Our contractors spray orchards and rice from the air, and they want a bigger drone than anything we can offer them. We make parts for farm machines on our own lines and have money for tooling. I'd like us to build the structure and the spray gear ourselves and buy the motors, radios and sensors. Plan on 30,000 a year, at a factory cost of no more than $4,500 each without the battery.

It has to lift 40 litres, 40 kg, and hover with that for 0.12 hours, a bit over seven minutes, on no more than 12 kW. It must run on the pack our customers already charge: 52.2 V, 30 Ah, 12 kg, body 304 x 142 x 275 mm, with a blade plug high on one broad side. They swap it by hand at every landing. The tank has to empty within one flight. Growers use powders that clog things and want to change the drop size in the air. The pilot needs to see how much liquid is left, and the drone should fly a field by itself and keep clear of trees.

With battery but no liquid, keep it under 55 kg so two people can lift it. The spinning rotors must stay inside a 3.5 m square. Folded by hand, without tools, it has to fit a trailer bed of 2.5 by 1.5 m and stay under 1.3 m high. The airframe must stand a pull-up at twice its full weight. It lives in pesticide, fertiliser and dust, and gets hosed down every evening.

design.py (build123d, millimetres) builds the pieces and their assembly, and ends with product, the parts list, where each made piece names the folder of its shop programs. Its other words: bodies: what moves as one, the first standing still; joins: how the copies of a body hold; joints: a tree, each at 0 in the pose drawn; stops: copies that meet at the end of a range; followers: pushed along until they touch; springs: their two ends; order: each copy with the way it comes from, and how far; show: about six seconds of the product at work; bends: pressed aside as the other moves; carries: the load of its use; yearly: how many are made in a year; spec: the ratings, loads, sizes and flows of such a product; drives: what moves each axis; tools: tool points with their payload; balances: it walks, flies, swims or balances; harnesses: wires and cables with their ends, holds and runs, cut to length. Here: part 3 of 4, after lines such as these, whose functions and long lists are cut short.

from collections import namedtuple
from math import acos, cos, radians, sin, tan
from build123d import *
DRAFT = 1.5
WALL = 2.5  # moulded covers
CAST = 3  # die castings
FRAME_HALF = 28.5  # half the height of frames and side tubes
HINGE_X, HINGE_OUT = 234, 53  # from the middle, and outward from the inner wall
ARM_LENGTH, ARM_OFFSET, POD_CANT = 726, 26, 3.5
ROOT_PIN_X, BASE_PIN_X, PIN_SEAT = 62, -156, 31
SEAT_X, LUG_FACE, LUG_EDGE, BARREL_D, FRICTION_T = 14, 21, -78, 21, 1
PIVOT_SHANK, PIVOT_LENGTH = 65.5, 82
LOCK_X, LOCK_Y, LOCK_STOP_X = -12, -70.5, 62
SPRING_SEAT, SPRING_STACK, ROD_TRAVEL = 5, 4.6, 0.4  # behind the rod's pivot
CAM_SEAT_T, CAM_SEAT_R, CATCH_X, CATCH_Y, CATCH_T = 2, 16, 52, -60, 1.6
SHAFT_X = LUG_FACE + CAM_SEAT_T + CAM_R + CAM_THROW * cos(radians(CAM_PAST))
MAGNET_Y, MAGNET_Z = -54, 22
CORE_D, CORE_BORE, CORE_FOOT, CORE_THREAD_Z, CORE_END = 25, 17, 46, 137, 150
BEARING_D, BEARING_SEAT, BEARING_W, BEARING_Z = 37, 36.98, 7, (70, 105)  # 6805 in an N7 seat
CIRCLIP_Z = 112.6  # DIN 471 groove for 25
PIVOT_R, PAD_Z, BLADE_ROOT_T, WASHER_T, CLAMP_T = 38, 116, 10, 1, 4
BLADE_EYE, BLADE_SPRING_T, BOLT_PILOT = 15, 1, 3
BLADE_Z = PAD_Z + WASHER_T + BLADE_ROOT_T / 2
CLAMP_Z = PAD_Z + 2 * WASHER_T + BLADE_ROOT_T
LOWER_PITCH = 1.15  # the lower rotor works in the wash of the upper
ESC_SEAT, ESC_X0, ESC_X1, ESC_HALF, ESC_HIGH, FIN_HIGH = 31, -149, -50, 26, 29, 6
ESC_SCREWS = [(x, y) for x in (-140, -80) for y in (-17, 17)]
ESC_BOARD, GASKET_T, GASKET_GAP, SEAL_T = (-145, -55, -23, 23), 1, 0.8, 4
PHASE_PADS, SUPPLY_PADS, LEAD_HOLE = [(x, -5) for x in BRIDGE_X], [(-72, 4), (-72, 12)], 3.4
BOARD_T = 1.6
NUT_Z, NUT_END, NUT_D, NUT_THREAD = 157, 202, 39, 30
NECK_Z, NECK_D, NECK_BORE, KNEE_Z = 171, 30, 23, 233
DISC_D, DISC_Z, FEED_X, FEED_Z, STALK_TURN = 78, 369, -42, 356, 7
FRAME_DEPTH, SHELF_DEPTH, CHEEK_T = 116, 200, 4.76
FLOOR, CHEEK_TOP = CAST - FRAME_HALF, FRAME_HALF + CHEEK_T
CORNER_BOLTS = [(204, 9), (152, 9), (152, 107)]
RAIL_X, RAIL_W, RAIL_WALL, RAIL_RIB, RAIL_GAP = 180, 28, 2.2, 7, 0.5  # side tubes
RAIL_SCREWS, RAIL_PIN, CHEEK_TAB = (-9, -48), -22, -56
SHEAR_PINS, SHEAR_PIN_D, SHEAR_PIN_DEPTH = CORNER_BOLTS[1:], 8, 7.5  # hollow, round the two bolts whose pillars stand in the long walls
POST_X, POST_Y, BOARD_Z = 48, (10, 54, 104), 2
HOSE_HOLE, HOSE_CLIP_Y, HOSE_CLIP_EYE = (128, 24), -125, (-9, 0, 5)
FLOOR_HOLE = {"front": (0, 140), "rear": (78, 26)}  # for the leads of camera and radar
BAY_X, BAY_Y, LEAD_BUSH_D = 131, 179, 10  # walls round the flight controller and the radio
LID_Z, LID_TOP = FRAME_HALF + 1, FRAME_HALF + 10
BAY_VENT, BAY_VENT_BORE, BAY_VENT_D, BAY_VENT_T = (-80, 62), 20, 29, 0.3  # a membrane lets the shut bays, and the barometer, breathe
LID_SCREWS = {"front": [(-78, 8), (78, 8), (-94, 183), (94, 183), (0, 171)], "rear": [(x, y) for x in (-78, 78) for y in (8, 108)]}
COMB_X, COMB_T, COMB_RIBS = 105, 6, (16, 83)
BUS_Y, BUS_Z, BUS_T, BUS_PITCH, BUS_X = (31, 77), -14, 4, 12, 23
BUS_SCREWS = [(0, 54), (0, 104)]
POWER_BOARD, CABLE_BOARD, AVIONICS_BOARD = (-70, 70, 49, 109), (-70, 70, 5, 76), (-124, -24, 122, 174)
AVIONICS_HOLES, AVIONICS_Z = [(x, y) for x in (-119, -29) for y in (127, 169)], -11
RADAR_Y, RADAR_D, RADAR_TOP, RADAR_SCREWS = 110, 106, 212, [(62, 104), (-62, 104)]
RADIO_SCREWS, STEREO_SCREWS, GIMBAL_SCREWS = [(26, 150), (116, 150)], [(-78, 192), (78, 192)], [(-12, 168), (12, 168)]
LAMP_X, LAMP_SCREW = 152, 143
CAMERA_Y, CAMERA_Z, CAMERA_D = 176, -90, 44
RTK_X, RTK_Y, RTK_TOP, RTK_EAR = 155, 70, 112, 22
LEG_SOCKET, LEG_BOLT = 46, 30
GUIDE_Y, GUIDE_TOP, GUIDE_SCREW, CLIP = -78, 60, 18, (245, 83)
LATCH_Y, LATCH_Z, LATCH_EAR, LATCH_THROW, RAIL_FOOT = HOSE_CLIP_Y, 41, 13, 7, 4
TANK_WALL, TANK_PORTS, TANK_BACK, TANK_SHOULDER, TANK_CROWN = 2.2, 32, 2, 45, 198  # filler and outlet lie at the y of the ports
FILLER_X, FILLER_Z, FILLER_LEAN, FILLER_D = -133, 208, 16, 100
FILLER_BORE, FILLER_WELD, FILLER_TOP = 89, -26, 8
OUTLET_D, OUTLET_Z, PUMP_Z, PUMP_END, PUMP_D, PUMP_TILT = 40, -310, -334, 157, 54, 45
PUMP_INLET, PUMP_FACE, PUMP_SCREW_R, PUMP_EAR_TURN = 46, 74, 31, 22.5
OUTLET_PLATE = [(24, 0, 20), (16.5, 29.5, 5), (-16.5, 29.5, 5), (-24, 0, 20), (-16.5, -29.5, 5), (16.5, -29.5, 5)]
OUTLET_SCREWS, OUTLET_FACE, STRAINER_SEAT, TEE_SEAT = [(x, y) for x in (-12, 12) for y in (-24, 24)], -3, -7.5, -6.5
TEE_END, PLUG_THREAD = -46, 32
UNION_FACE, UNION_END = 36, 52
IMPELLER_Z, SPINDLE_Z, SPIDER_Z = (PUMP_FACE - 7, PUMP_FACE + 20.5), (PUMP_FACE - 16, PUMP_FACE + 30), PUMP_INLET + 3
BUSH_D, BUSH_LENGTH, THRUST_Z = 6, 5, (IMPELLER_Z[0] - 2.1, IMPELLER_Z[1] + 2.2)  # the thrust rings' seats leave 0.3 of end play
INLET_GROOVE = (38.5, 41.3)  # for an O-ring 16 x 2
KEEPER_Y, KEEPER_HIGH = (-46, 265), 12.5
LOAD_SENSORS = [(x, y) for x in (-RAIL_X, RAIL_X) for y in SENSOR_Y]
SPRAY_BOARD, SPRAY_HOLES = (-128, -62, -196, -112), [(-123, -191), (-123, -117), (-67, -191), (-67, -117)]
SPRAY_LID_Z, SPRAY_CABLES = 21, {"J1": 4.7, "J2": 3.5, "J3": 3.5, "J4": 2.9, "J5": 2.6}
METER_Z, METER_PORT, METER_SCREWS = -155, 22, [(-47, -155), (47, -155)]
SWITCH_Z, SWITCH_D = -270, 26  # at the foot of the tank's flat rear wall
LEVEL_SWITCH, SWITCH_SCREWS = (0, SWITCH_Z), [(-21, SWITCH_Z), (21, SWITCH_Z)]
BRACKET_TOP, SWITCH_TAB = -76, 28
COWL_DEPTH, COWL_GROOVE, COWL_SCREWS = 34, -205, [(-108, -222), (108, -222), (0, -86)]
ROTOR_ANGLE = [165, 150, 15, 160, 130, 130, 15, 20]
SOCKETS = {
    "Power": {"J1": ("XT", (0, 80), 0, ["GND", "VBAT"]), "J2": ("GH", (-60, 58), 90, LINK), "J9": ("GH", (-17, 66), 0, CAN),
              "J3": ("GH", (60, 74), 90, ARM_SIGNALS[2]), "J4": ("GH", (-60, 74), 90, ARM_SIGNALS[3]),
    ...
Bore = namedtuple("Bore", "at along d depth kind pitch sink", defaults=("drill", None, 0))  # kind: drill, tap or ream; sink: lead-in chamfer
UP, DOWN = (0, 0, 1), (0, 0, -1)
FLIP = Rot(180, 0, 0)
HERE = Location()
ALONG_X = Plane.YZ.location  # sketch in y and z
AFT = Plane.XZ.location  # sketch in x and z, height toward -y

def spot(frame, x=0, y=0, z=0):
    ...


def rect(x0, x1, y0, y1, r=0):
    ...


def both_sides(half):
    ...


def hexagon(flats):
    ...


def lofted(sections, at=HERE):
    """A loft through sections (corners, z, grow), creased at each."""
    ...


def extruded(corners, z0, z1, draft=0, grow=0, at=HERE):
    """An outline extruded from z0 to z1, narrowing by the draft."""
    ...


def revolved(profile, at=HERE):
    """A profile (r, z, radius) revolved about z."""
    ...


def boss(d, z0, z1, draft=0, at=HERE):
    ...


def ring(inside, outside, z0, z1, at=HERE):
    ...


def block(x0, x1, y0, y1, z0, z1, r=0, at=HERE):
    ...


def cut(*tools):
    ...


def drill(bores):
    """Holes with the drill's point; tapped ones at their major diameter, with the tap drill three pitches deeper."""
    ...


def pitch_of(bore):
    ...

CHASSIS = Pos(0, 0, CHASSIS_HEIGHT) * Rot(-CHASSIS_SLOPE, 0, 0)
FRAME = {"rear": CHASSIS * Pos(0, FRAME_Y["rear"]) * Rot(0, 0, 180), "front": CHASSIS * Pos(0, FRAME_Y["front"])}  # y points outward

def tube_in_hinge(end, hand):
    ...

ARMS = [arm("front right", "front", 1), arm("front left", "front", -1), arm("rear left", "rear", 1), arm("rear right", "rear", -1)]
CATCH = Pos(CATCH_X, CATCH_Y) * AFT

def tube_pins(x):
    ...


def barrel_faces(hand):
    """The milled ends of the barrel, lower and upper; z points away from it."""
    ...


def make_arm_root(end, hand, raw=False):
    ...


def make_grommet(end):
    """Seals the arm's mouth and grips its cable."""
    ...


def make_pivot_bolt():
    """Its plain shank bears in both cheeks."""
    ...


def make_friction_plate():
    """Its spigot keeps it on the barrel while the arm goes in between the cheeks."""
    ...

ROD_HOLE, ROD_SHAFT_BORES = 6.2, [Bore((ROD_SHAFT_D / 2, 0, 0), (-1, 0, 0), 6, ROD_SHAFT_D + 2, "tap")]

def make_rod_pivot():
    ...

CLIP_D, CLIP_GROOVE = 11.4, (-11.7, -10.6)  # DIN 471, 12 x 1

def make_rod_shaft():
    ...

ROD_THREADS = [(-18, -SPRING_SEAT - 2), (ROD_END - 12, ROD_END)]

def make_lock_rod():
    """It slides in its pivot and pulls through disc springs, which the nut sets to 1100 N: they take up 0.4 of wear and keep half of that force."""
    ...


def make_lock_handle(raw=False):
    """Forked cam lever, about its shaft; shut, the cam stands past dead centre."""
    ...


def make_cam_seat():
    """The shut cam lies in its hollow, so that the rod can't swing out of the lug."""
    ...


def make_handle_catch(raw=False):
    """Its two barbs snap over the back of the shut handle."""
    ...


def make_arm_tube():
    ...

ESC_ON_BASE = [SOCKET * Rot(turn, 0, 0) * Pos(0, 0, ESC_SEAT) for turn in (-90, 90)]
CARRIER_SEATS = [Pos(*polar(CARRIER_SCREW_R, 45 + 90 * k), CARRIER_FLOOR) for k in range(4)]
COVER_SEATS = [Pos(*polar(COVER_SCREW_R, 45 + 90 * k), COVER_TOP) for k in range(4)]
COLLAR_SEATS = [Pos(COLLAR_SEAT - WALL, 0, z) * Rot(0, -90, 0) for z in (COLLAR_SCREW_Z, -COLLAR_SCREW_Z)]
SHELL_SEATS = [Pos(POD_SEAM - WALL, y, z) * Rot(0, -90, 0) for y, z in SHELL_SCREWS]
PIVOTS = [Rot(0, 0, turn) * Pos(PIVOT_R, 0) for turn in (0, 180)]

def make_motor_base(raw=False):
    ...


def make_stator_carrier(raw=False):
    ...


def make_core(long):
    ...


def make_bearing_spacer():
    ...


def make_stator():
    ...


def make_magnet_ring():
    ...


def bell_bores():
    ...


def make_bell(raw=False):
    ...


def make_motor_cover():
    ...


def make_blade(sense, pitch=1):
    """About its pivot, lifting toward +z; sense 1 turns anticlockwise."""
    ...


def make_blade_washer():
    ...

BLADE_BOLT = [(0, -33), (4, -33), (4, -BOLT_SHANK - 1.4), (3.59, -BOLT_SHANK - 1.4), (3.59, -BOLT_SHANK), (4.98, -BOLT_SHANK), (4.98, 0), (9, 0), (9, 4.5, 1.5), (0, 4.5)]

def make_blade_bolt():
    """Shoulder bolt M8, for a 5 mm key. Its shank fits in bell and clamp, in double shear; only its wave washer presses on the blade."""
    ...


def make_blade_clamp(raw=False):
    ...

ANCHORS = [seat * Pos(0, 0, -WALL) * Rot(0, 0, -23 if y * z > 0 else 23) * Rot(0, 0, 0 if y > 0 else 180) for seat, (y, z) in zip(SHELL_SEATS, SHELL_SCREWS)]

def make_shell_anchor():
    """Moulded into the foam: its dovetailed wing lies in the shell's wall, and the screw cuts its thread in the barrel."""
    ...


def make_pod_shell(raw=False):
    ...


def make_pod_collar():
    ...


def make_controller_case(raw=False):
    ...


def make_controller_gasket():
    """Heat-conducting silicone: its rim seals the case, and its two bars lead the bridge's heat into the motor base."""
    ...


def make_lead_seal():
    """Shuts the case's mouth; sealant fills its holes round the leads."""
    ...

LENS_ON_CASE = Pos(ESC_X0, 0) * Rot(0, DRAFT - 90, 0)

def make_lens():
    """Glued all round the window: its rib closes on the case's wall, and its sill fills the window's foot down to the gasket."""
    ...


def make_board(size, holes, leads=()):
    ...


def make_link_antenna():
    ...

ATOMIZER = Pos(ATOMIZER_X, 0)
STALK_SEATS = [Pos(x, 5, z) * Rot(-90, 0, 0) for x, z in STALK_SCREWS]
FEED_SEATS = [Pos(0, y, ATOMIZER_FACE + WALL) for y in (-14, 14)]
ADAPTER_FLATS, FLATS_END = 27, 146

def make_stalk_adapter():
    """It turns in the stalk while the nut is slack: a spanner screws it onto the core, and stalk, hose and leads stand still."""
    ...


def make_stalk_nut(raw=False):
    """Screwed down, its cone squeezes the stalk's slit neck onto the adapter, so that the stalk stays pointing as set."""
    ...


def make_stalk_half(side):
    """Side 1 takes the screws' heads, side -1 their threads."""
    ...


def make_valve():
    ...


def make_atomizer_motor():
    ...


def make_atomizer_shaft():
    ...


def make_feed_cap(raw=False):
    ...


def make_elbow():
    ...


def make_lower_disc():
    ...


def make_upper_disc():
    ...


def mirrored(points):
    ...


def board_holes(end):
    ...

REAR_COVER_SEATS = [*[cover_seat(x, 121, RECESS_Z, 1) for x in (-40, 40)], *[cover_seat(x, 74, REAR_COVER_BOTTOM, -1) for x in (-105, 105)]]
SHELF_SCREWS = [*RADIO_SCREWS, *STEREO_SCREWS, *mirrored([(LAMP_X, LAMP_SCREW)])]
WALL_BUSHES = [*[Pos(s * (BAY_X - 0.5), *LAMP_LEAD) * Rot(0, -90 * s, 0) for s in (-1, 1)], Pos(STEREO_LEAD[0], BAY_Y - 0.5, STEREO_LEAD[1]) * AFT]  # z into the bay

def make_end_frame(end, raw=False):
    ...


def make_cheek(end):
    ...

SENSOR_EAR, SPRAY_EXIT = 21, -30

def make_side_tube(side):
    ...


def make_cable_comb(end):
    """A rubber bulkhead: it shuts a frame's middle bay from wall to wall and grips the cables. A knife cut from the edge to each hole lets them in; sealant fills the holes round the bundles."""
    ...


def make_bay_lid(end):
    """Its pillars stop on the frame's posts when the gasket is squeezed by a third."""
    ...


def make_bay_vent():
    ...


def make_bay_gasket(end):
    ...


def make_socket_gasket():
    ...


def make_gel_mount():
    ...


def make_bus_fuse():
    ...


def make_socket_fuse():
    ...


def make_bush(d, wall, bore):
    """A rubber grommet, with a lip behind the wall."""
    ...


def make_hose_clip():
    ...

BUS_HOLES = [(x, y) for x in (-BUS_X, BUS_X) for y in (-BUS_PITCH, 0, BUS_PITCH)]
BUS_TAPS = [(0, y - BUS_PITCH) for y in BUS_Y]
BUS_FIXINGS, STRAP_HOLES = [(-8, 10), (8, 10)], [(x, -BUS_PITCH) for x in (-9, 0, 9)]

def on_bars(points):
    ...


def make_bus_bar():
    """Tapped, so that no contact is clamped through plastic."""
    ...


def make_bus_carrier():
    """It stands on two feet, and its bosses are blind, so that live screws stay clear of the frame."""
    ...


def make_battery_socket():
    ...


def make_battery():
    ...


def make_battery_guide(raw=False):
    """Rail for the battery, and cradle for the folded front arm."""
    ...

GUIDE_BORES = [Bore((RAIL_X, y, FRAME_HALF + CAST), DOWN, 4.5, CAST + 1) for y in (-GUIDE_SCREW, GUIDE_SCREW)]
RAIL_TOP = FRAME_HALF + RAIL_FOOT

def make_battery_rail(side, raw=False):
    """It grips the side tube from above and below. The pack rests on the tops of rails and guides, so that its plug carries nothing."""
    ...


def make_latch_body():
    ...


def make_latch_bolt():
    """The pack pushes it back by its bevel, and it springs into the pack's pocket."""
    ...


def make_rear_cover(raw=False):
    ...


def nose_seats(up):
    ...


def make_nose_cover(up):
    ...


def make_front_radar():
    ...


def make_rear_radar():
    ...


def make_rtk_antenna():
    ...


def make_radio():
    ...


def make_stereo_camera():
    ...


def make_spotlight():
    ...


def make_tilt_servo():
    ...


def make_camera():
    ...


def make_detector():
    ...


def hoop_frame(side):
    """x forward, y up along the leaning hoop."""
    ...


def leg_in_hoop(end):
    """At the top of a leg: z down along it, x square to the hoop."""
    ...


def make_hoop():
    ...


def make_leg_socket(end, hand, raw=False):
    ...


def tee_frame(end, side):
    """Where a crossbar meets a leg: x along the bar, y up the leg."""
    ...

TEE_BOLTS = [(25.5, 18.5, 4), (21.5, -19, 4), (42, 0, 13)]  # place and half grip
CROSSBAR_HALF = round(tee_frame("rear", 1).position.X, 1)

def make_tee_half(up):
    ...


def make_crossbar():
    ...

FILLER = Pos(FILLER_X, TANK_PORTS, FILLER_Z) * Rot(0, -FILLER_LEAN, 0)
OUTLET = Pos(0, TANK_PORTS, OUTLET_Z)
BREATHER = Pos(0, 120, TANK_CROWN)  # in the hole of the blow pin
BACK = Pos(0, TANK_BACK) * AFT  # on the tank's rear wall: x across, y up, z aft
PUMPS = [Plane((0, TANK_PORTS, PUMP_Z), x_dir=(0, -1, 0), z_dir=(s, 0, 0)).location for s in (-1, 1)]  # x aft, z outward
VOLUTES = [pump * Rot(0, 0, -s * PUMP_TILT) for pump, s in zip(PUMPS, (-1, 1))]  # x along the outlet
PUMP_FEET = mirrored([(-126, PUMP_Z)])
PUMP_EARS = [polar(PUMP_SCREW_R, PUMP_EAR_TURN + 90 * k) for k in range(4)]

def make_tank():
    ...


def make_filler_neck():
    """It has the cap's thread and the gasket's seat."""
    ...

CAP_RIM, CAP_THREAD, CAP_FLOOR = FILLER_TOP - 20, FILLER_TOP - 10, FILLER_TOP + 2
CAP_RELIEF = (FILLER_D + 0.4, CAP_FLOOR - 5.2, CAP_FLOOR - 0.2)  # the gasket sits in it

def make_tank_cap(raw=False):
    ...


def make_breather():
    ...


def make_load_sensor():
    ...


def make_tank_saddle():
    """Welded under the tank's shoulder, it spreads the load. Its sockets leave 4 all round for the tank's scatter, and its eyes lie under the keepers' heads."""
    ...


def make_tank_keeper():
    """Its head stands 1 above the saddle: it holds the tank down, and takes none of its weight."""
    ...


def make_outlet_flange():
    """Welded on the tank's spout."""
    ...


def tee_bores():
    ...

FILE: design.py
def tee_hollow():
    return revolved([(0, OUTLET_FACE), (12.4, OUTLET_FACE), (12.5, STRAINER_SEAT), (14.6, STRAINER_SEAT), (15.1, TEE_END), (0, TEE_END)])


def make_outlet_tee(raw=False):
    axis = Pos(0, 0, PUMP_Z - OUTLET_Z) * ALONG_X
    with BuildPart() as tee:
        add(extruded(OUTLET_PLATE, OUTLET_FACE, -9) & extruded([(-31, 0), (-31, TEE_SEAT + 0.1), (0, TEE_SEAT - 0.27), (31, TEE_SEAT + 0.1), (31, 0)], -30, 30, at=ALONG_X))
        add(revolved([(0, OUTLET_FACE), (19, OUTLET_FACE), (19, TEE_END), (0, TEE_END)]))
        add(revolved([(0, -PUMP_INLET), (13.5, -PUMP_INLET), (13.5, PUMP_INLET), (0, PUMP_INLET)], axis))
        cut(ring(29, 34.2, OUTLET_FACE - 1.6, OUTLET_FACE))  # for an O-ring 30 x 2
        cut(tee_hollow(), *[boss(18.2, s * PUMP_INLET, s * 8, 1, axis) for s in (-1, 1)])
        if not raw:
            drill(tee_bores())
    return tee.part


def make_strainer():
    """It stands on the drain plug and comes out with it; its rubber rim lies against the tee's shoulder."""
    top, foot = STRAINER_SEAT + 0.3, TEE_END + 9
    with BuildPart() as strainer:
        add(revolved([(11, top), (14.3, top), (14.3, top - 2), (12, top - 2), (11, foot), (0, foot), (0, foot + 1), (10, foot + 1)]))
        with PolarLocations(11, 8):
            cut(block(-3, 3, -3, 3, foot + 3, top - 4))  # mesh windows
    return strainer.part


def make_drain_plug():
    with BuildPart() as plug:
        add(boss(PLUG_THREAD, TEE_END, TEE_END + 9))
        add(boss(39, TEE_END, TEE_END - 7, 3))
        with PolarLocations(19, 12):
            add(boss(4, TEE_END, TEE_END - 7, 3))  # grip ribs
    return plug.part


VOLUTE_OUTLET = 63
PUMP_PORT = Pos(0, 0, VOLUTE_OUTLET) * ALONG_X


def volute_bores():
    return [Bore((x, y, PUMP_FACE), DOWN, 3, PUMP_FACE - VOLUTE_OUTLET + 1, "tap") for x, y in PUMP_EARS] + [Bore((UNION_FACE, 0, VOLUTE_OUTLET), (-1, 0, 0), 10, 8, "tap", 1)]


def make_volute(raw=False):
    z = VOLUTE_OUTLET
    with BuildPart() as volute:
        add(revolved([(6.9, PUMP_INLET - 11), (9.9, PUMP_INLET - 11, 0.6), (9.9, PUMP_INLET + 1.5), (14, PUMP_INLET + 1.5), (14.2, 53, 1), (26.3, 54, 2), (26.6, z), (26.4, PUMP_FACE),
                      (24.7, PUMP_FACE), (24.7, PUMP_FACE - 1.6), (22.4, PUMP_FACE - 1.6), (22.2, 57.5, 1.5), (10.8, 57, 1), (10.5, PUMP_INLET + 5), (6.75, SPIDER_Z)]))
        cut(ring(16.8, 22, *INLET_GROOVE))
        add(boss(15, 23, UNION_FACE, at=PUMP_PORT))
        add(boss(7.6, SPIDER_Z, THRUST_Z[0], 0.6))  # a hub on three spokes carries the spindle's end and the thrust ring
        with PolarLocations(0, 3, 60):
            add(extruded(rect(3, 12, -1, 1), SPIDER_Z, 56, 1))
        cut(boss(4.05, SPINDLE_Z[0] - 0.5, PUMP_FACE), boss(3.4, SPINDLE_Z[0], SPIDER_Z + 2, 1))
        with PolarLocations(0, 4, PUMP_EAR_TURN):
            add([boss(6.8, z, PUMP_FACE, 1, Pos(PUMP_SCREW_R, 0)), extruded(rect(25, PUMP_SCREW_R, -2, 2), z, PUMP_FACE, 1)])
        cut(boss(6.5, UNION_FACE, 19, 0.7, PUMP_PORT), *[boss(2.4, PUMP_FACE, z, 0.7, Pos(p)) for p in PUMP_EARS])
        if not raw:
            drill(volute_bores())
    return volute.part


def make_hose_union():
    with BuildPart() as union:
        add(boss(10, UNION_FACE - 7, UNION_FACE))
        add(extruded(hexagon(13), UNION_FACE, UNION_FACE + 6))
        add(boss(12.6, UNION_FACE + 6, UNION_END))
        cut(boss(6, UNION_FACE - 7, UNION_END), boss(8, UNION_FACE + 2, UNION_END))
    return union.part


def make_pump_bush():
    with BuildPart() as bush:
        add(ring(4.05, BUSH_D, -BUSH_LENGTH, 0))
        add(ring(4.05, 9, 0, 1))
    return bush.part


def make_pump_cup():
    z = PUMP_FACE
    with BuildPart() as cup:
        add(revolved([(11.4, z - 2), (21.9, z - 2), (21.9, z), (26.4, z), (26.4, z + WALL), (12.9, z + WALL), (12.6, THRUST_Z[1] + 2, 1), (4.5, THRUST_Z[1] + 2), (4.3, z + 32), (0, z + 32),
                      (0, SPINDLE_Z[1]), (1.98, SPINDLE_Z[1]), (1.98, THRUST_Z[1]), (11.1, THRUST_Z[1])]))
        with PolarLocations(0, 4, PUMP_EAR_TURN):
            add(extruded([(25, -4), (PUMP_SCREW_R + 4, -4, 3.5), (PUMP_SCREW_R + 4, 4, 3.5), (25, 4)], z, z + WALL))
        with Locations(*PUMP_EARS):
            cut(boss(3.4, z, z + WALL))
    return cup.part


def make_impeller_magnet():
    with BuildPart() as magnet:
        add(ring(10.2, 20.5, PUMP_FACE + 3, PUMP_FACE + 19))
        add(block(4.3, 6, -4, 4, PUMP_FACE + 3, PUMP_FACE + 19))  # driving flat
    return magnet.part


def make_impeller(raw=False):
    """It runs on two flanged bushes. The hub's end is staked over the magnet."""
    z, (front, back), seat = PUMP_FACE, IMPELLER_Z, BUSH_D / 2 - 0.02
    end = [(4.85, z + 22.1), (seat, z + 22.1)] if raw else [(6.2, z + 19), (6.2, back), (seat, back)]
    bore = [(seat, back - BUSH_LENGTH), (2.5, back - BUSH_LENGTH), (2.4, z + 7), (2.5, front + BUSH_LENGTH), (seat, front + BUSH_LENGTH), (seat, front)]
    with BuildPart() as impeller:
        add(revolved([(20, front), (20, z - 5), (6.1, z - 5), (5.9, z + 3), (5.04, z + 3), (4.88, z + 19), *end, *bore]))
        cut(extruded(rect(4.25, 8, -4, 4), z + 3, z + (23 if raw else 19), -0.6))
        with PolarLocations(0, 6):
            add(extruded([(5, 0), (14, 0, 12), (18.5, -6), (17.2, -7), (13, -1.8, 10), (5, -1.8)], z - 6.5, 58.2, 1))
        with PolarLocations(8.5, 6, 24):
            cut(boss(3, front, z - 5))  # balance holes
    return impeller.part


def make_pump_motor():
    z, r = PUMP_FACE + WALL, PUMP_D / 2
    with BuildPart() as motor:
        add(revolved([(21, z), (r - 2, z), (r - 2, z + 33), (r, z + 35), (r, PUMP_END, 8), (0, PUMP_END), (0, z + 60), (3.05, z + 60), (3.05, z + 36), (21, z + 36)]))
        with PolarLocations(0, 4, PUMP_EAR_TURN + PUMP_TILT):
            add(extruded([(23, -4), (PUMP_SCREW_R + 4, -4, 3.5), (PUMP_SCREW_R + 4, 4, 3.5), (23, 4)], z, z + CAST))
            cut(boss(3.4, z, z + CAST, at=Pos(PUMP_SCREW_R, 0)))
        add(block(20, TANK_PORTS - TANK_BACK, -8, 8, 116, 136))
        cut(boss(4, 20, 40, at=Pos(0, 0, 126) * ALONG_X))
    return motor.part


def make_drive_magnet():
    z = PUMP_FACE + WALL
    with BuildPart() as rotor:
        add(revolved([(13.6, z + 1), (20, z + 1), (20, z + 35), (3, z + 35), (3, z + 60), (0, z + 60), (0, z + 32), (13.6, z + 32)]))
    return rotor.part


def make_spray_bracket():
    """Welded on the tank's rear wall; it carries meter, board, cover and the pumps' ends."""
    with BuildPart() as bracket:
        add(extruded(both_sides([(15, BRACKET_TOP, 5), (15, -100, 5), (136, -100, 6), (136, PUMP_Z - 9, 6), (116, PUMP_Z - 9, 6), (96, -240, 10),
                                 (SWITCH_TAB, -240, 10), (SWITCH_TAB, SWITCH_Z - 18, 10)]), 0, CAST))
        with Locations(*SPRAY_HOLES, *METER_SCREWS, *SWITCH_SCREWS, *COWL_SCREWS):
            add(boss(7.5, CAST - 1, 9, 2))
            cut(boss(2.2, 0, 9, -0.7))
        with Locations(LEVEL_SWITCH):
            add(boss(31, CAST - 1, 8, 2))
            cut(boss(26.5, 0, 8, -0.7))
        with Locations(*PUMP_FEET):
            cut(boss(7.5, 0, CAST))  # wide, so that the tee alone places the pumps
    return bracket.part


def make_spray_board_seal():
    """A rubber wall round the board, squeezed between bracket and lid. A knife cut to each hole lets the cables in."""
    rim = rect(*SPRAY_BOARD, 2)
    with BuildPart() as seal:
        add(extruded(rim, CAST - 0.8, SPRAY_LID_Z + 0.8, 1, 5.5))
        cut(extruded(rim, CAST - 0.8, SPRAY_LID_Z + 0.8, -1, 1.5))
        cut(*[boss(d, -3, 3, at=spray_hole(ref)) for ref, d in SPRAY_CABLES.items()])
    return seal.part


def spray_hole(ref):
    """Where a socket's cable passes the seal; z points out."""
    series, (x, y), turn, _ = SOCKETS["Spray"][ref]
    _, x1, y0, y1 = SPRAY_BOARD
    place = {0: (x, y0 - 3.5), 90: (x1 + 3.5, y), 180: (x, y1 + 3.5)}[turn]
    return Pos(*place, 12.4 if series == "GH" else 14) * Rot(0, 0, turn) * AFT


def make_spray_board_lid():
    rim, z = rect(*SPRAY_BOARD, 2), SPRAY_LID_Z
    with BuildPart() as lid:
        add(extruded(rim, z - 2, z + 2, DRAFT, 7.3))
        cut(extruded(rim, z - 2, z, DRAFT, 5.4))
        with Locations(*SPRAY_HOLES):
            add(boss(6.8, z + 1, 9 + BOARD_T, 1))
            cut(boss(3.4, 9 + BOARD_T, z + 2, 0.6))
    return lid.part


def make_flow_meter():
    with BuildPart() as meter:
        add(block(-40, 40, METER_Z - 21, METER_Z + 21, CAST + 1, 29, 6))
        with Locations((-METER_PORT, METER_Z, 17), (METER_PORT, METER_Z, 17)):
            add(boss(18, -35, 35, at=AFT))
            cut(boss(6, -35, 35, at=AFT), boss(8, 21, 35, at=AFT), boss(8, -35, -21, at=AFT))  # push-in sockets for 8 mm hose
        with Locations(*METER_SCREWS):
            add(block(-8, 8, -5, 5, 9, 9 + BOARD_T, 2))
            cut(boss(3.2, 9, 12))
    return meter.part

def make_level_switch():
    with BuildPart() as switch:
        add(boss(SWITCH_D, 0, 11, at=Pos(LEVEL_SWITCH)))
        add(block(-25, 25, -4.5, 4.5, 9, 9 + BOARD_T, 2, Pos(LEVEL_SWITCH)))
        with Locations(*SWITCH_SCREWS):
            cut(boss(3.2, 9, 12))
    return switch.part


def cowl_skin(wall=0):
    rim = both_sides([(156, -68, 10), (158, -232, 10), (143, -296, 10), (156, -322, 4)])
    face = both_sides([(129, -72, 8), (130, -240, 8), (120, -296, 8), (126, -319, 4)])
    return lofted([(rim, 0, -wall * 1.2), (face, COWL_DEPTH - wall, -wall * 0.6)])


def cowl_grooves():
    return [extruded(rect(s * 131, s * 170, COWL_GROOVE - 2, COWL_GROOVE + 2), 0, COWL_DEPTH, -1) - cowl_skin(0.7) for s in (-1, 1)]


def cowl_wells():
    return [boss(8, 9 + BOARD_T, COWL_DEPTH + 1, -DRAFT, Pos(p)) for p in COWL_SCREWS]


def make_cable_cover():
    with BuildPart() as cover:
        add(cowl_skin())
        cut(cowl_skin(2.2), *cowl_grooves())
        with Locations(*COWL_SCREWS):
            add(boss(11.4, 9, COWL_DEPTH - 1, -DRAFT))
            cut(boss(3.2, 8, 12))
        cut(*cowl_wells())
        cut(extruded([(-100, -1), (-76, -1), (-77, 24, 4), (-99, 24, 4)], 110, 170, at=ALONG_X), extruded([(-100, -1), (-76, -1), (-77, 24, 4), (-99, 24, 4)], -170, -110, at=ALONG_X))  # hoses to the arms
        cut(extruded(both_sides([(146, -1), (114, 29, 4)]), 312, 330, at=AFT))  # pump hoses and leads
    return cover.part


# ---------------------------------------------------------------- standard parts

def make_screw(standard, d, length):
    across, high = {"ISO4762": ({3: 5.5, 4: 7, 5: 8.5, 6: 10}.get(d), d), "ISO7380": (1.9 * d, 0.55 * d), "TAPPING": (1.9 * d, 0.83 * d)}[standard]
    edge = 0.1 * d if standard == "ISO4762" else 0.8 * high
    with BuildPart() as screw:
        add(revolved([(0, -length), (0.38 * d, -length), (d / 2, 0.12 * d - length), (d / 2, 0), (across / 2, 0), (across / 2, high, edge), (0, high)]))
        cut(extruded(hexagon((0.8 if standard == "ISO4762" else 0.6) * d), 0.45 * high, high))
    return screw.part


def make_hex_screw():
    """ISO 4017 M4 x 8."""
    with BuildPart() as screw:
        add(extruded(hexagon(7), 0, 2.8))
        add(boss(4, 0, -8))
    return screw.part


def make_locknut(d):
    flats, body, high = {4: (7, 3.2, 5), 5: (8, 4.7, 6.2), 6: (10, 5.2, 7), 10: (16, 8.4, 11.4)}[d]
    with BuildPart() as nut:
        add(extruded(hexagon(flats), 0, body))
        add(boss(0.94 * flats, body, high, 18))
        cut(boss(d, 0, high))
    return nut.part


def make_ring(inside, outside, z0, z1):
    with BuildPart() as part:
        add(ring(inside, outside, z0, z1))
    return part.part


def make_clip(groove, outside, z0, z1, mouth):
    with BuildPart() as clip:
        add(ring(groove, outside, z0, z1))
        cut(block(0, outside, -mouth / 2, mouth / 2, z0, z1))
    return clip.part


def make_o_ring(bore, cord):
    with BuildPart() as seal:
        Torus((bore + cord) / 2, cord / 2)
    return seal.part


# ---------------------------------------------------------------- where every copy stands

MOTORS = [a.pod * face for a in ARMS for face in (HERE, FLIP)]  # z away from the pod
ROTORS = [m * Rot(0, 0, -turn if k % 2 else turn) for k, (m, turn) in enumerate(zip(MOTORS, ROTOR_ANGLE))]
SENSE = [1, -1, -1, 1, 1, -1, -1, 1]  # seen from above; 1 is anticlockwise
BLADE_KIND = [("Lower" if k % 2 else "Upper") + " blade " + ("CCW" if sense > 0 else "CW") for k, sense in enumerate(SENSE)]
CONTROLLERS = [a.pod * esc for a in ARMS for esc in ESC_ON_BASE]
STALKS = [a.pod * FLIP * Rot(0, 0, a.side * STALK_TURN) for a in ARMS[2:]]
ATOMIZERS = [stalk * ATOMIZER for stalk in STALKS]
TEES = [tee_frame(a.end, a.side) for a in ARMS]
LEGS = [hoop_frame(a.side) * leg_in_hoop(a.end) for a in ARMS]
FRONT, REAR = FRAME["front"], FRAME["rear"]


def each(frames, *places):
    return [frame * place for frame in frames for place in places]


def on(frame, points, z, turn=HERE):
    return [frame * Pos(x, y, z) * turn for x, y in points]


def corner(points, z, turn=HERE):
    return [a.frame * Pos(a.hand * x, y, z) * turn for a in ARMS for x, y in points]


def cheeks(end):
    return [FRAME[end] * Rot(0, turn, 0) * Pos(0, 0, z) for turn, levels in ((0, (-CHEEK_TOP, FRAME_HALF)), (180, (FRAME_HALF, -CHEEK_TOP))) for z in levels]


def blades(kind):
    return [rotor * pivot * Pos(0, 0, BLADE_Z) * (FLIP if k % 2 else HERE) for k, rotor in enumerate(ROTORS) if BLADE_KIND[k] == kind for pivot in PIVOTS]


HINGES, PODS = [a.hinge for a in ARMS], [a.pod for a in ARMS]
DETECTORS = [a.hinge * Pos(4, MAGNET_Y) * (FLIP if a.hand > 0 else HERE) * Pos(0, 0, FRAME_HALF) for a in ARMS]
SHAFTS = [a.hinge * Pos(SHAFT_X, LOCK_Y) * (FLIP if a.hand > 0 else HERE) for a in ARMS]
GUIDES = [CHASSIS * Pos(0, GUIDE_Y) * Rot(0, 0, turn) for turn in (180, 0)]
SENSORS = on(CHASSIS, LOAD_SENSORS, FRAME_HALF, Rot(0, 0, 90))
RTKS = on(REAR, mirrored([(RTK_X, RTK_Y)]), 0, Rot(0, 0, 90))
MOUTHS = [a.hinge * tube_in_hinge(a.end, a.hand) * ALONG_X for a in ARMS]
HOSE_CLIPS = [CHASSIS * Pos(0, HOSE_CLIP_Y) * Rot(0, 0, turn) * Pos(RAIL_X, 0, -RAIL_TOP) * FLIP for turn in (180, 0)]
LATCHES = [CHASSIS * Pos(0, LATCH_Y) * Rot(0, 0, turn) for turn in (180, 0)]
KEEPERS = [CHASSIS * Pos(x, y, z) for x in (-RAIL_X, RAIL_X) for y, z in zip(KEEPER_Y, (FRAME_HALF, CHEEK_TOP))]
PIN_SEATS = [seat for points in (SHEAR_PINS, [(RAIL_X, RAIL_PIN)]) for seat in corner(points, FRAME_HALF) + corner(points, -FRAME_HALF, FLIP)]
LEAD_BUSHES = [FRAME[end] * Pos(*hole, FLOOR) * FLIP for end, hole in FLOOR_HOLE.items()] + each([FRONT], *WALL_BUSHES)
BUS_FUSE = FRONT * Pos(*BUS_TAPS[0], BUS_Z)
TANK_REAR = CHASSIS * BACK
PUMP_AXES, VOLUTE_AXES = each([CHASSIS], *PUMPS), each([CHASSIS], *VOLUTES)


def copies(part, places):
    return [place * part for place in places]


if __name__ == "__main__":
    button_m4, long_m4 = make_screw("ISO7380", 4, 10), make_screw("ISO7380", 4, 20)
    cap_m3 = make_screw("ISO4762", 3, 8)
    tapping = make_screw("TAPPING", 2.9, 9.5)
    lens = make_lens()
    assembly = Compound(children=[
        FRONT * make_end_frame("front"),  # Front frame-1
        REAR * make_end_frame("rear"),  # Rear frame-1
        CHASSIS * Pos(-RAIL_X, 0) * make_side_tube(-1),  # Left side tube-1
        CHASSIS * Pos(RAIL_X, 0) * make_side_tube(1),  # Right side tube-1
        *copies(make_cheek("front"), cheeks("front")),  # Front cheek
        *copies(make_cheek("rear"), cheeks("rear")),  # Rear cheek
        *copies(make_screw("ISO4762", 6, 80), corner(CORNER_BOLTS, CHEEK_TOP)),  # Corner bolt
        *copies(make_clip(6.5, SHEAR_PIN_D + 0.04, -SHEAR_PIN_DEPTH, 12 - SHEAR_PIN_DEPTH, 0.8), PIN_SEATS),  # Shear pin
        *copies(make_screw("ISO7380", 5, 12), corner([(RAIL_X, y) for y in RAIL_SCREWS], CHEEK_TOP)),  # Side tube screw
        *copies(make_screw("ISO7380", 5, 12), corner([(RAIL_X, y) for y in RAIL_SCREWS], -CHEEK_TOP, FLIP)),  # Side tube screw
        *copies(make_detector(), DETECTORS),  # Arm detector
        *copies(make_screw("ISO7380", 3, 10), each(DETECTORS, Pos(0, 0, CHEEK_T))),  # Detector screw
        *copies(make_pivot_bolt(), corner([(HINGE_X, HINGE_OUT)], CHEEK_TOP)),  # Pivot bolt
        *copies(make_ring(10.5, 20, 0, 2), corner([(HINGE_X, HINGE_OUT)], -CHEEK_TOP, FLIP)),  # Pivot washer
        *copies(make_locknut(10), corner([(HINGE_X, HINGE_OUT)], -CHEEK_TOP - 2, FLIP)),  # Pivot nut
        *copies(make_friction_plate(), [a.hinge * face for a in ARMS for face in barrel_faces(a.hand)]),  # Friction plate

        *copies(make_hoop(), [hoop_frame(-1), hoop_frame(1)]),  # Landing hoop
        LEGS[0] * make_leg_socket("front", 1),  # Leg socket front right-1
        LEGS[1] * make_leg_socket("front", -1),  # Leg socket front left-1
        LEGS[2] * make_leg_socket("rear", 1),  # Leg socket rear left-1
        LEGS[3] * make_leg_socket("rear", -1),  # Leg socket rear right-1
        *copies(make_screw("ISO7380", 5, 50), each(LEGS, Pos(20, 0, LEG_BOLT) * ALONG_X)),  # Leg bolt
        *copies(make_locknut(5), each(LEGS, Pos(-20, 0, LEG_BOLT) * ALONG_X * FLIP)),  # Leg nut
        *copies(make_crossbar(), each(TEES[::2], Pos(CROSSBAR_HALF, 0))),  # Crossbar
        *copies(make_tee_half(1), TEES),  # Tee clamp A
        *copies(make_tee_half(-1), TEES),  # Tee clamp B
        *copies(make_screw("ISO4762", 4, 14), each(TEES, *map(Pos, TEE_BOLTS[:2]))),  # Tee screw
        *copies(make_screw("ISO7380", 4, 35), each(TEES, Pos(TEE_BOLTS[2]))),  # Crossbar screw
        *copies(make_locknut(4), each(TEES, *[Pos(x, y, -z) * FLIP * Rot(0, 0, 30) for x, y, z in TEE_BOLTS])),  # Tee nut

        *copies(make_cable_comb("front"), corner([(COMB_X, 0)], 0, ALONG_X)[:2]),  # Front comb
        *copies(make_cable_comb("rear"), corner([(COMB_X, 0)], 0, ALONG_X)[2:]),  # Rear comb
        FRONT * Pos(0, 0, FRAME_HALF - 0.25) * make_bay_gasket("front"),  # Front bay gasket-1
        REAR * Pos(0, 0, FRAME_HALF - 0.25) * make_bay_gasket("rear"),  # Rear bay gasket-1
        REAR * Pos(0, 0, LID_TOP - WALL - 1.25) * make_socket_gasket(),  # Socket gasket-1
        FRONT * make_bay_lid("front"),  # Front bay lid-1
        REAR * make_bay_lid("rear"),  # Rear bay lid-1
        *copies(make_bay_vent(), each([FRONT, REAR], Pos(*BAY_VENT, LID_TOP))),  # Bay vent
        *copies(make_screw("ISO7380", 4, 16), [seat for end in FRAME for seat in on(FRAME[end], LID_SCREWS[end], LID_TOP)]),  # Bay lid screw
        CHASSIS * Pos(-RAIL_X, SPRAY_EXIT, -FRAME_HALF) * make_bush(12.2, RAIL_RIB, 9.2),  # Cable bush-1
        *copies(make_bush(LEAD_BUSH_D + 0.2, CAST, 3.3), LEAD_BUSHES),  # Lead bush
        *copies(make_hose_clip(), HOSE_CLIPS),  # Hose clip
        *copies(make_screw("ISO7380", 4, 12), each(HOSE_CLIPS, Pos(0, 0, 2))),  # Hose clip screw
        *copies(make_bus_carrier(), [FRONT, REAR]),  # Bus carrier
        *copies(button_m4, each([FRONT, REAR], *on(HERE, BUS_SCREWS, FLOOR + WALL))),  # Bus carrier screw
        *copies(make_bus_bar(), each([FRONT, REAR], *[Pos(0, y, BUS_Z - BUS_T) for y in BUS_Y])),  # Bus bar
        *copies(tapping, each([FRONT, REAR], *on(HERE, on_bars(BUS_FIXINGS), BUS_Z))),  # Bus bar screw
        *copies(make_screw("ISO4762", 4, 6), each([FRONT, REAR], *on(HERE, on_bars(BUS_HOLES), BUS_Z)) + [BUS_FUSE * Pos(0, 0, 0.8), FRONT * Pos(*BUS_TAPS[1], BUS_Z)]),  # Terminal screw
        BUS_FUSE * make_bus_fuse(),  # Bus fuse-1
        REAR * make_socket_fuse(),  # Socket fuse-1
        REAR * make_battery_socket(),  # Battery socket-1
        *copies(button_m4, on(REAR, mirrored([(POST_X, POST_Y[0])]), BOARD_Z + CAST)),  # Socket screw
        *copies(make_screw("ISO7380", 4, 6), on(REAR, on_bars(STRAP_HOLES), BUS_Z + 2)),  # Strap screw
        REAR * Pos(0, 0, BOARD_Z) * make_board(POWER_BOARD, board_holes("rear")),  # Power board-1
        FRONT * Pos(0, 0, BOARD_Z) * make_board(CABLE_BOARD, board_holes("front")),  # Cable board-1
        FRONT * Pos(0, 0, AVIONICS_Z) * make_board(AVIONICS_BOARD, AVIONICS_HOLES),  # Avionics board-1
        *copies(cap_m3, [p for end in FRAME for p in on(FRAME[end], board_holes(end), BOARD_Z + BOARD_T)]),  # Board screw
        *copies(make_gel_mount(), on(FRONT, AVIONICS_HOLES, AVIONICS_Z)),  # Gel mount
        *copies(make_screw("ISO4762", 3, 5), on(FRONT, AVIONICS_HOLES, AVIONICS_Z + BOARD_T)),  # Avionics screw
        FRONT * make_radio(),  # Radio module-1
        FRONT * make_stereo_camera(),  # Stereo camera-1
        *copies(make_spotlight(), on(FRONT, mirrored([(LAMP_X, 0)]), 0)),  # Spotlight
        *copies(button_m4, on(FRONT, SHELF_SCREWS, FLOOR + CAST)),  # Shelf screw
        FRONT * make_tilt_servo(),  # Tilt servo-1
        FRONT * Pos(0, CAMERA_Y, CAMERA_Z) * make_camera(),  # Camera-1
        *copies(button_m4, on(FRONT, GIMBAL_SCREWS, -FRAME_HALF - CAST, FLIP)),  # Gimbal screw
        FRONT * Pos(0, RADAR_Y) * make_front_radar(),  # Front radar-1
        REAR * make_rear_radar(),  # Rear radar-1
        *copies(long_m4, on(FRONT, RADAR_SCREWS, LID_TOP + CAST)),  # Front radar screw
        *copies(button_m4, on(REAR, mirrored([(POST_X, POST_Y[1])]), -FRAME_HALF - CAST, FLIP)),  # Radar screw
        *copies(make_rtk_antenna(), RTKS),  # Positioning antenna
        *copies(make_hex_screw(), each(RTKS, *on(HERE, mirrored([(RTK_EAR, 0)]), CHEEK_TOP + CAST))),  # Antenna screw
        FRONT * make_nose_cover(1),  # Upper nose cover-1
        FRONT * make_nose_cover(-1),  # Lower nose cover-1
        REAR * make_rear_cover(),  # Rear cover-1
        *copies(long_m4, each([FRONT], *nose_seats(1))),  # Upper cover screw
        *copies(button_m4, each([FRONT], *nose_seats(-1)) + each([REAR], *REAR_COVER_SEATS)),  # Cover screw
        *copies(make_battery_guide(), GUIDES),  # Battery guide
        *copies(button_m4, each(GUIDES, *[Pos(b.at) for b in GUIDE_BORES])),  # Guide screw
        LATCHES[0] * make_battery_rail(-1),  # Left battery rail-1
        LATCHES[1] * make_battery_rail(1),  # Right battery rail-1
        *copies(make_latch_body(), LATCHES),  # Battery latch
        *copies(make_latch_bolt(), LATCHES),  # Latch bolt
        *copies(make_screw("ISO7380", 4, 12), each(LATCHES, *[Pos(RAIL_X, y, RAIL_TOP + 2) for y in (-LATCH_EAR, LATCH_EAR)])),  # Latch screw
        CHASSIS * make_battery(),  # Battery-1
        *copies(make_load_sensor(), SENSORS),  # Load sensor
        *copies(button_m4, each(SENSORS, *on(HERE, mirrored([(SENSOR_EAR, 0)]), CAST))),  # Sensor screw

        CHASSIS * make_tank(),  # Tank-1
        CHASSIS * FILLER * make_filler_neck(),  # Filler neck-1
        CHASSIS * FILLER * make_tank_cap(),  # Tank cap-1
        CHASSIS * FILLER * make_ring(FILLER_D - 10, FILLER_D + 0.5, FILLER_TOP - 0.3, CAP_FLOOR),  # Cap gasket-1
        CHASSIS * BREATHER * make_breather(),  # Breather-1
        *copies(make_tank_saddle(), on(CHASSIS, [(-RAIL_X, 0), (RAIL_X, 0)], TANK_SHOULDER)),  # Tank saddle
        *copies(make_tank_keeper(), KEEPERS),  # Tank keeper
        *copies(make_screw("ISO7380", 5, 25), each(KEEPERS, Pos(0, 0, KEEPER_HIGH + WALL))),  # Keeper screw
        CHASSIS * OUTLET * make_outlet_flange(),  # Outlet flange-1
        *copies(make_screw("TAPPING", 3.5, 13), on(CHASSIS * OUTLET, OUTLET_SCREWS, TEE_SEAT, FLIP)),  # Outlet screw
        CHASSIS * OUTLET * make_outlet_tee(),  # Outlet tee-1
        CHASSIS * OUTLET * Pos(0, 0, OUTLET_FACE - 0.8) * make_o_ring(30, 2),  # Outlet seal-1
        CHASSIS * OUTLET * make_strainer(),  # Strainer-1
        CHASSIS * OUTLET * make_drain_plug(),  # Drain plug-1
        *copies(make_volute(), VOLUTE_AXES),  # Pump housing
        *copies(make_o_ring(16, 2), each(VOLUTE_AXES, Pos(0, 0, sum(INLET_GROOVE) / 2))),  # Inlet seal
        *copies(make_o_ring(44, 2), each(VOLUTE_AXES, Pos(0, 0, PUMP_FACE - 0.8))),  # Pump seal
        *copies(make_pump_cup(), VOLUTE_AXES),  # Pump cup
        *copies(make_ring(0, 4, *SPINDLE_Z), VOLUTE_AXES),  # Pump spindle
        *copies(make_ring(4.05, 9, 0, 1), each(VOLUTE_AXES, Pos(0, 0, THRUST_Z[0]), Pos(0, 0, THRUST_Z[1]) * FLIP)),  # Thrust ring
        *copies(make_pump_bush(), each(VOLUTE_AXES, Pos(0, 0, IMPELLER_Z[0]) * FLIP, Pos(0, 0, IMPELLER_Z[1]))),  # Pump bush
        *copies(make_hose_union(), each(VOLUTE_AXES, PUMP_PORT)),  # Hose union
        *copies(make_impeller(), VOLUTE_AXES),  # Impeller
        *copies(make_impeller_magnet(), VOLUTE_AXES),  # Impeller magnet
        *copies(make_pump_motor(), PUMP_AXES),  # Pump motor
        *copies(make_drive_magnet(), PUMP_AXES),  # Drive magnet
        *copies(make_screw("ISO4762", 3, 12), each(VOLUTE_AXES, *on(HERE, PUMP_EARS, PUMP_FACE + WALL + CAST))),  # Pump screw
        TANK_REAR * make_spray_bracket(),  # Spray bracket-1
        *copies(make_ring(4.3, 12, 0, 1.6), on(TANK_REAR, PUMP_FEET, CAST)),  # Pump mount washer
        *copies(make_screw("ISO7380", 4, 12), on(TANK_REAR, PUMP_FEET, CAST + 1.6)),  # Pump mount screw
        TANK_REAR * make_flow_meter(),  # Flow meter-1
        TANK_REAR * make_level_switch(),  # Level switch-1
        *copies(tapping, on(TANK_REAR, SWITCH_SCREWS, 9 + BOARD_T)),  # Switch screw
        TANK_REAR * Pos(0, 0, 9) * make_board(SPRAY_BOARD, SPRAY_HOLES),  # Spray board-1
        TANK_REAR * make_spray_board_seal(),  # Spray board seal-1
        TANK_REAR * make_spray_board_lid(),  # Spray board lid-1
        *copies(make_screw("TAPPING", 2.9, 19), on(TANK_REAR, SPRAY_HOLES, SPRAY_LID_Z + 2)),  # Lid screw
        TANK_REAR * make_cable_cover(),  # Cable cover-1
        *copies(tapping, on(TANK_REAR, METER_SCREWS + COWL_SCREWS, 9 + BOARD_T)),  # Bracket screw

        HINGES[0] * make_arm_root("front", 1),  # Arm root front right-1
        HINGES[1] * make_arm_root("front", -1),  # Arm root front left-1
        HINGES[2] * make_arm_root("rear", 1),  # Arm root rear left-1
        HINGES[3] * make_arm_root("rear", -1),  # Arm root rear right-1
        *copies(make_ring(0, 6, 0, 3), [a.hinge * Pos(SEAT_X + 0.2, MAGNET_Y, -a.hand * MAGNET_Z) * ALONG_X for a in ARMS]),  # Arm magnet
        *copies(make_grommet("front"), MOUTHS[:2]),  # Front grommet
        *copies(make_grommet("rear"), MOUTHS[2:]),  # Rear grommet
        *copies(make_rod_pivot(), each(HINGES, Pos(LOCK_X, LOCK_Y))),  # Rod pivot
        *copies(make_lock_rod(), each(HINGES, Pos(LOCK_X, LOCK_Y) * ALONG_X)),  # Lock rod
        *copies(make_ring(6.2, 15, 0, SPRING_STACK), each(HINGES, Pos(LOCK_X - SPRING_SEAT, LOCK_Y) * ALONG_X * FLIP)),  # Lock disc springs
        *copies(make_locknut(6), each(HINGES, Pos(LOCK_X - SPRING_SEAT - SPRING_STACK, LOCK_Y) * ALONG_X * FLIP)),  # Rod nut
        *copies(make_rod_shaft(), SHAFTS),  # Rod shaft
        *copies(make_clip(CLIP_D, 15.4, 0, 1, 2), each(SHAFTS, Pos(0, 0, CLIP_GROOVE[0]))),  # Shaft clip
        *copies(make_lock_handle(), each(HINGES, Pos(SHAFT_X, LOCK_Y))),  # Lock handle
        *copies(make_cam_seat(), each(HINGES, Pos(LUG_FACE, LOCK_Y) * ALONG_X)),  # Cam seat
        *copies(make_handle_catch(), each(HINGES, CATCH)),  # Handle catch
        *copies(make_screw("ISO7380", 4, 8), each(HINGES, CATCH * Pos(0, 0, CATCH_T))),  # Catch screw
        *copies(make_arm_tube(), [a.tube for a in ARMS]),  # Arm tube
        *copies(make_screw("ISO7380", 5, 8), each([a.tube for a in ARMS], *tube_pins(ROOT_PIN_X), *tube_pins(ARM_LENGTH + BASE_PIN_X))),  # Tube screw
        *copies(make_motor_base(), PODS),  # Motor base
        *copies(make_board(ESC_BOARD, ESC_SCREWS, PHASE_PADS + SUPPLY_PADS), CONTROLLERS),  # Controller board
        *copies(make_controller_case(), CONTROLLERS),  # Controller case
        *copies(make_controller_gasket(), each(CONTROLLERS, Pos(0, 0, -(GASKET_T + GASKET_GAP) / 2))),  # Controller gasket
        *copies(make_lead_seal(), each(CONTROLLERS, Pos(ESC_X1 - SEAL_T, 0) * ALONG_X)),  # Lead seal
        *copies(make_screw("ISO4762", 3, 35), each(CONTROLLERS, *on(HERE, ESC_SCREWS, ESC_HIGH))),  # Controller screw
        *copies(lens, each(CONTROLLERS[:4], LENS_ON_CASE)),  # Red lens
        *copies(lens, each(CONTROLLERS[4:], LENS_ON_CASE)),  # Green lens
        *copies(make_pod_collar(), PODS),  # Pod collar
        *copies(button_m4, each(PODS, *COLLAR_SEATS)),  # Collar screw
        *copies(make_pod_shell(), PODS),  # Pod shell
        *copies(make_shell_anchor(), each(PODS, *ANCHORS)),  # Shell anchor
        *copies(make_screw("TAPPING", 4.2, 19), each(PODS, *SHELL_SEATS)),  # Shell screw

        *copies(make_stator_carrier(), MOTORS),  # Stator carrier
        *copies(make_screw("ISO4762", 5, 10), each(MOTORS, *CARRIER_SEATS)),  # Carrier screw
        *copies(make_core(False), MOTORS[::2]),  # Upper core
        *copies(make_core(True), MOTORS[1::2]),  # Lower core
        *copies(make_stator(), MOTORS),  # Stator
        *copies(make_ring(CORE_D, 28.8, 0, BEARING_W), each(MOTORS, *[Pos(0, 0, z) for z in BEARING_Z])),  # Bearing inner ring
        *copies(make_ring(28.9, BEARING_D, 0, BEARING_W), each(MOTORS, *[Pos(0, 0, z) for z in BEARING_Z])),  # Bearing outer ring
        *copies(make_bearing_spacer(), MOTORS),  # Bearing spacer
        *copies(make_ring(CORE_D + 0.2, 28.6, BEARING_Z[1] + BEARING_W, CIRCLIP_Z + 0.1), MOTORS),  # Bearing shim
        *copies(make_clip(23.9, 30, CIRCLIP_Z + 0.1, CIRCLIP_Z + 1.3, 3), MOTORS),  # Circlip
        *copies(make_bell(), ROTORS),  # Motor bell
        *copies(make_magnet_ring(), ROTORS),  # Magnet ring
        *copies(make_motor_cover(), ROTORS),  # Motor cover
        *copies(make_screw("ISO7380", 3, 6), each(ROTORS, *COVER_SEATS)),  # Motor cover screw
        *copies(make_blade(1), blades("Upper blade CCW")),  # Upper blade CCW
        *copies(make_blade(-1), blades("Upper blade CW")),  # Upper blade CW
        *copies(make_blade(1, LOWER_PITCH), blades("Lower blade CCW")),  # Lower blade CCW
        *copies(make_blade(-1, LOWER_PITCH), blades("Lower blade CW")),  # Lower blade CW
        *copies(make_blade_washer(), each(each(ROTORS, *PIVOTS), Pos(0, 0, PAD_Z), Pos(0, 0, CLAMP_Z - WASHER_T))),  # Blade washer
        *copies(make_blade_clamp(), ROTORS),  # Blade clamp
        *copies(make_ring(10.5, 18, 0, BLADE_SPRING_T), each(each(ROTORS, *PIVOTS), Pos(0, 0, CLAMP_Z + CLAMP_T))),  # Blade wave washer
        *copies(make_blade_bolt(), each(each(ROTORS, *PIVOTS), Pos(0, 0, CLAMP_Z + CLAMP_T + BLADE_SPRING_T))),  # Blade bolt

        *copies(make_link_antenna(), MOTORS[1:4:2]),  # Link antenna
        *copies(make_stalk_adapter(), STALKS),  # Stalk adapter
        *copies(make_stalk_nut(), STALKS),  # Stalk nut
        *copies(make_stalk_half(1), STALKS),  # Stalk half A
        *copies(make_stalk_half(-1), STALKS),  # Stalk half B
        *copies(make_screw("TAPPING", 2.9, 13), each(STALKS, *STALK_SEATS)),  # Stalk screw
        *copies(make_valve(), STALKS),  # Valve
        *copies(make_atomizer_motor(), ATOMIZERS),  # Atomizer motor
        *copies(make_atomizer_shaft(), ATOMIZERS),  # Atomizer shaft
        *copies(make_feed_cap(), ATOMIZERS),  # Feed cap
        *copies(cap_m3, each(ATOMIZERS, *FEED_SEATS)),  # Feed cap screw
        *copies(make_elbow(), ATOMIZERS),  # Elbow
        *copies(make_upper_disc(), ATOMIZERS),  # Upper disc
        *copies(make_lower_disc(), ATOMIZERS),  # Lower disc
        *copies(make_locknut(6), each(ATOMIZERS, Pos(0, 0, DISC_Z + 8))),  # Disc nut
    ])


# ---------------------------------------------------------------- the product

BLACK, GREY, DARK, COATED = "#232224 plastic", "#8d8989 plastic", "#454347 plastic", "#29282b paint"
ALLOY, NYLON, STAINLESS = "aluminium A380", "PA6-GF30", "stainless steel 304"


def thread(male, d, pitch, start, end):
    ends = [p if isinstance(p, tuple) else (0, 0, p) for p in (start, end)]
    return {"male": male, "d": d, "pitch": pitch, "from": ends[0], "to": ends[1]}


def tapped(bores):
    return [thread(False, b.d, pitch_of(b), tuple(b.at), tuple(Vector(b.at) + Vector(b.along) * b.depth)) for b in bores if b.kind == "tap"]


def made(material, finish, *names, **more):
    return {name: {"folder": name.lower().replace(" ", "_"), "material": material, "finish": finish, **more} for name in names}


def standard(size, *names):
    return {name: {"bought": size, "finish": "stainless steel", "material": STAINLESS} for name in names}


def unit(name, bought, finish, grams, **more):
    return {name: {"bought": bought, "finish": finish, "grams": grams, **more}}

ROTOR_MOTOR = "frameless outrunner motor, stator 100 x 33, 48 rpm/V, 52 V 4000 W"
ATOMIZER_MOTOR = "sealed brushless motor 45 x 40 with driver, 52 V 280 W, 12000 rpm"
PUMP_MOTOR = "sealed brushless motor with driver and coupling magnet, 52 V 90 W, 10000 rpm"
LATCH = "spring bolt latch, 8 mm bevelled bolt with knob and rest position, 7 mm throw, 15 N"
GIMBAL = "tilt servo gimbal with 12 MP camera, 12 V 6 W"
# Machine screws, blade bolts, lock rods, link antennas and stalk adapters go in with thread locker; nuts lock themselves.
PIECES = {
    **made(ALLOY, COATED, "Front frame", "Rear frame", "Motor base", "Controller case", "Lock handle", "Stator carrier", "Blade clamp", *[f"Leg socket {a.name}" for a in ARMS]),
    **made("aluminium A356", COATED, *[f"Arm root {a.name}" for a in ARMS]),
    **made(ALLOY, COATED, "Motor bell", threads=tapped(bell_bores()[:2])),
    **made("aluminium 6063-T6", "#4c4a4f paint", "Left side tube", "Right side tube"),
    **made("aluminium 6061-T6", COATED, "Front cheek", "Rear cheek"),
    **made("aluminium 6061-T6", "#38353a paint", "Landing hoop", "Crossbar"),
    **made("aluminium 7075-T6", COATED, "Upper core"),
    **made("aluminium 7075-T6", COATED, "Lower core", threads=[thread(True, 24, 1.5, CORE_THREAD_Z, CORE_END)]),
    **made("aluminium 6061-T6", COATED, "Stalk adapter", threads=[thread(False, 24, 1.5, CORE_THREAD_Z, CORE_THREAD_Z + 16), thread(True, NUT_THREAD, 1.5, FLATS_END, NECK_Z)]),
    **made(STAINLESS, "stainless steel", "Rod pivot"),
    **made("sintered stainless steel", "stainless steel", "Cam seat"),
    **made("aluminium 6061-T6", "aluminium", "Bearing spacer"),
    **made(STAINLESS, "stainless steel", "Rod shaft", threads=tapped(ROD_SHAFT_BORES)),
    **made(STAINLESS, "stainless steel", "Lock rod", threads=[thread(True, 6, 1, *span) for span in ROD_THREADS]),
    **made(STAINLESS, "stainless steel", "Pivot bolt", threads=[thread(True, 10, 1.5, -PIVOT_LENGTH, -PIVOT_SHANK - 1.5)]),
    **made(STAINLESS, "blackened steel", "Blade bolt", threads=[thread(True, 8, 1.25, BLADE_BOLT[0][1], BLADE_BOLT[2][1])]),
    **made("copper", "tin", "Bus bar"),
    **made(NYLON, BLACK, "Tee clamp A", "Tee clamp B", "Battery guide", "Motor cover", "Stalk half A", "Stalk half B", "Feed cap"),
    **made(NYLON, BLACK, "Left battery rail", "Right battery rail", "Tank keeper"),
    **made(NYLON, BLACK, *sorted(set(BLADE_KIND))),
    **made(NYLON, "#2f2d2e plastic", "Pod collar"),
    **made(NYLON, BLACK, "Stalk nut", threads=[thread(False, NUT_THREAD, 1.5, NUT_Z, NUT_Z + 12)]),
    **made(NYLON, BLACK, "Handle catch", flexible=True),
    **made("PP", BLACK, "Shell anchor"),
    **made("silicone", DARK, "Controller gasket"),  # filled to 3 W/mK
    **made("PA6-GF30 V0", BLACK, "Bus carrier", "Front bay lid", "Rear bay lid", "Spray board lid"),
    **made("rubber EPDM", "black rubber", "Front grommet", "Rear grommet", "Front comb", "Rear comb", "Lead seal", "Spray board seal"),
    **made("foam", "black rubber", "Front bay gasket", "Rear bay gasket", "Socket gasket"),  # closed-cell EPDM
    **made("foam", "#2f2d2e plastic", "Pod shell"),  # expanded polypropylene
    **made("acetal (POM)", BLACK, "Friction plate", "Blade washer", "Upper disc", "Lower disc"),
    **made("PC", "#ff4040 plastic", "Red lens", folder="lens"),
    **made("PC", "#50f060 plastic", "Green lens", folder="lens"),
    **made("PC-ABS", GREY, "Rear cover", "Upper nose cover", "Lower nose cover"),
    **made("PC-ABS", DARK, "Cable cover"),
    **made("HDPE", BLACK, "Spray bracket", "Outlet flange"),
    **made("HDPE", "#ddd2cc plastic", "Tank", "Tank saddle"),
    **made("HDPE", "#ddd2cc plastic", "Filler neck", threads=[thread(True, FILLER_D, 3, CAP_THREAD - 1.5, FILLER_TOP)]),
    **made("PP", BLACK, "Tank cap", threads=[thread(False, FILLER_D, 3, CAP_THREAD, CAP_RELIEF[1])]),
    **made("PP-GF30", BLACK, "Pump cup"),
    **made("PP-GF30", BLACK, "Outlet tee", threads=tapped(tee_bores())),
    **made("PP-GF30", BLACK, "Pump housing", threads=tapped(volute_bores())),
    **made("PP-GF30", BLACK, "Impeller", set=True),
    **made("FR4", "green plastic", "Controller board", "Power board", "Cable board", "Avionics board", "Spray board"),

    **unit("Arm tube", "roll-wrapped carbon fibre tube 50 x 46, ground and cut to length", "#2b292c plastic", 283, material="carbon fibre"),
    **unit("Stator", ROTOR_MOTOR, "copper", 850),
    **unit("Magnet ring", ROTOR_MOTOR, "#403e41 paint", 330),
    **unit("Atomizer motor", ATOMIZER_MOTOR, COATED, 205, threads=[thread(False, 3, 0.5, spot(s, z=-WALL), spot(s, z=-10)) for s in FEED_SEATS]),
    **unit("Atomizer shaft", ATOMIZER_MOTOR, "stainless steel", 18, threads=[thread(True, 6, 1, DISC_Z + 7, DISC_Z + 16)]),
    **unit("Pump motor", PUMP_MOTOR, DARK, 260, threads=[thread(False, 4, 0.7, (30, 0, 126), (20, 0, 126))]),
    **unit("Drive magnet", PUMP_MOTOR, "steel", 110),
    **unit("Impeller magnet", "encapsulated ring magnet 20.5 x 10.2 x 16 with a flat, 4 poles", BLACK, 22),
    **unit("Tilt servo", GIMBAL, BLACK, 60),
    **unit("Camera", GIMBAL, DARK, 70),
    **unit("Battery", "lithium battery pack 14S 52.2 V 30 Ah with protection, switch, fuse and thermistor", DARK, 12000),
    **unit("Battery socket", "flanged blade battery connector 60 V 350 A, 620 A for 10 s, with straps and a fused auxiliary lead", BLACK, 150),
    **unit("Front radar", "omnidirectional radar 24 GHz, 12 V 15 W", GREY, 620),
    **unit("Rear radar", "rearward and downward radar 24 GHz, 12 V 4 W", "#545255 plastic", 170),
    **unit("Positioning antenna", "GNSS RTK helix antenna", GREY, 55),
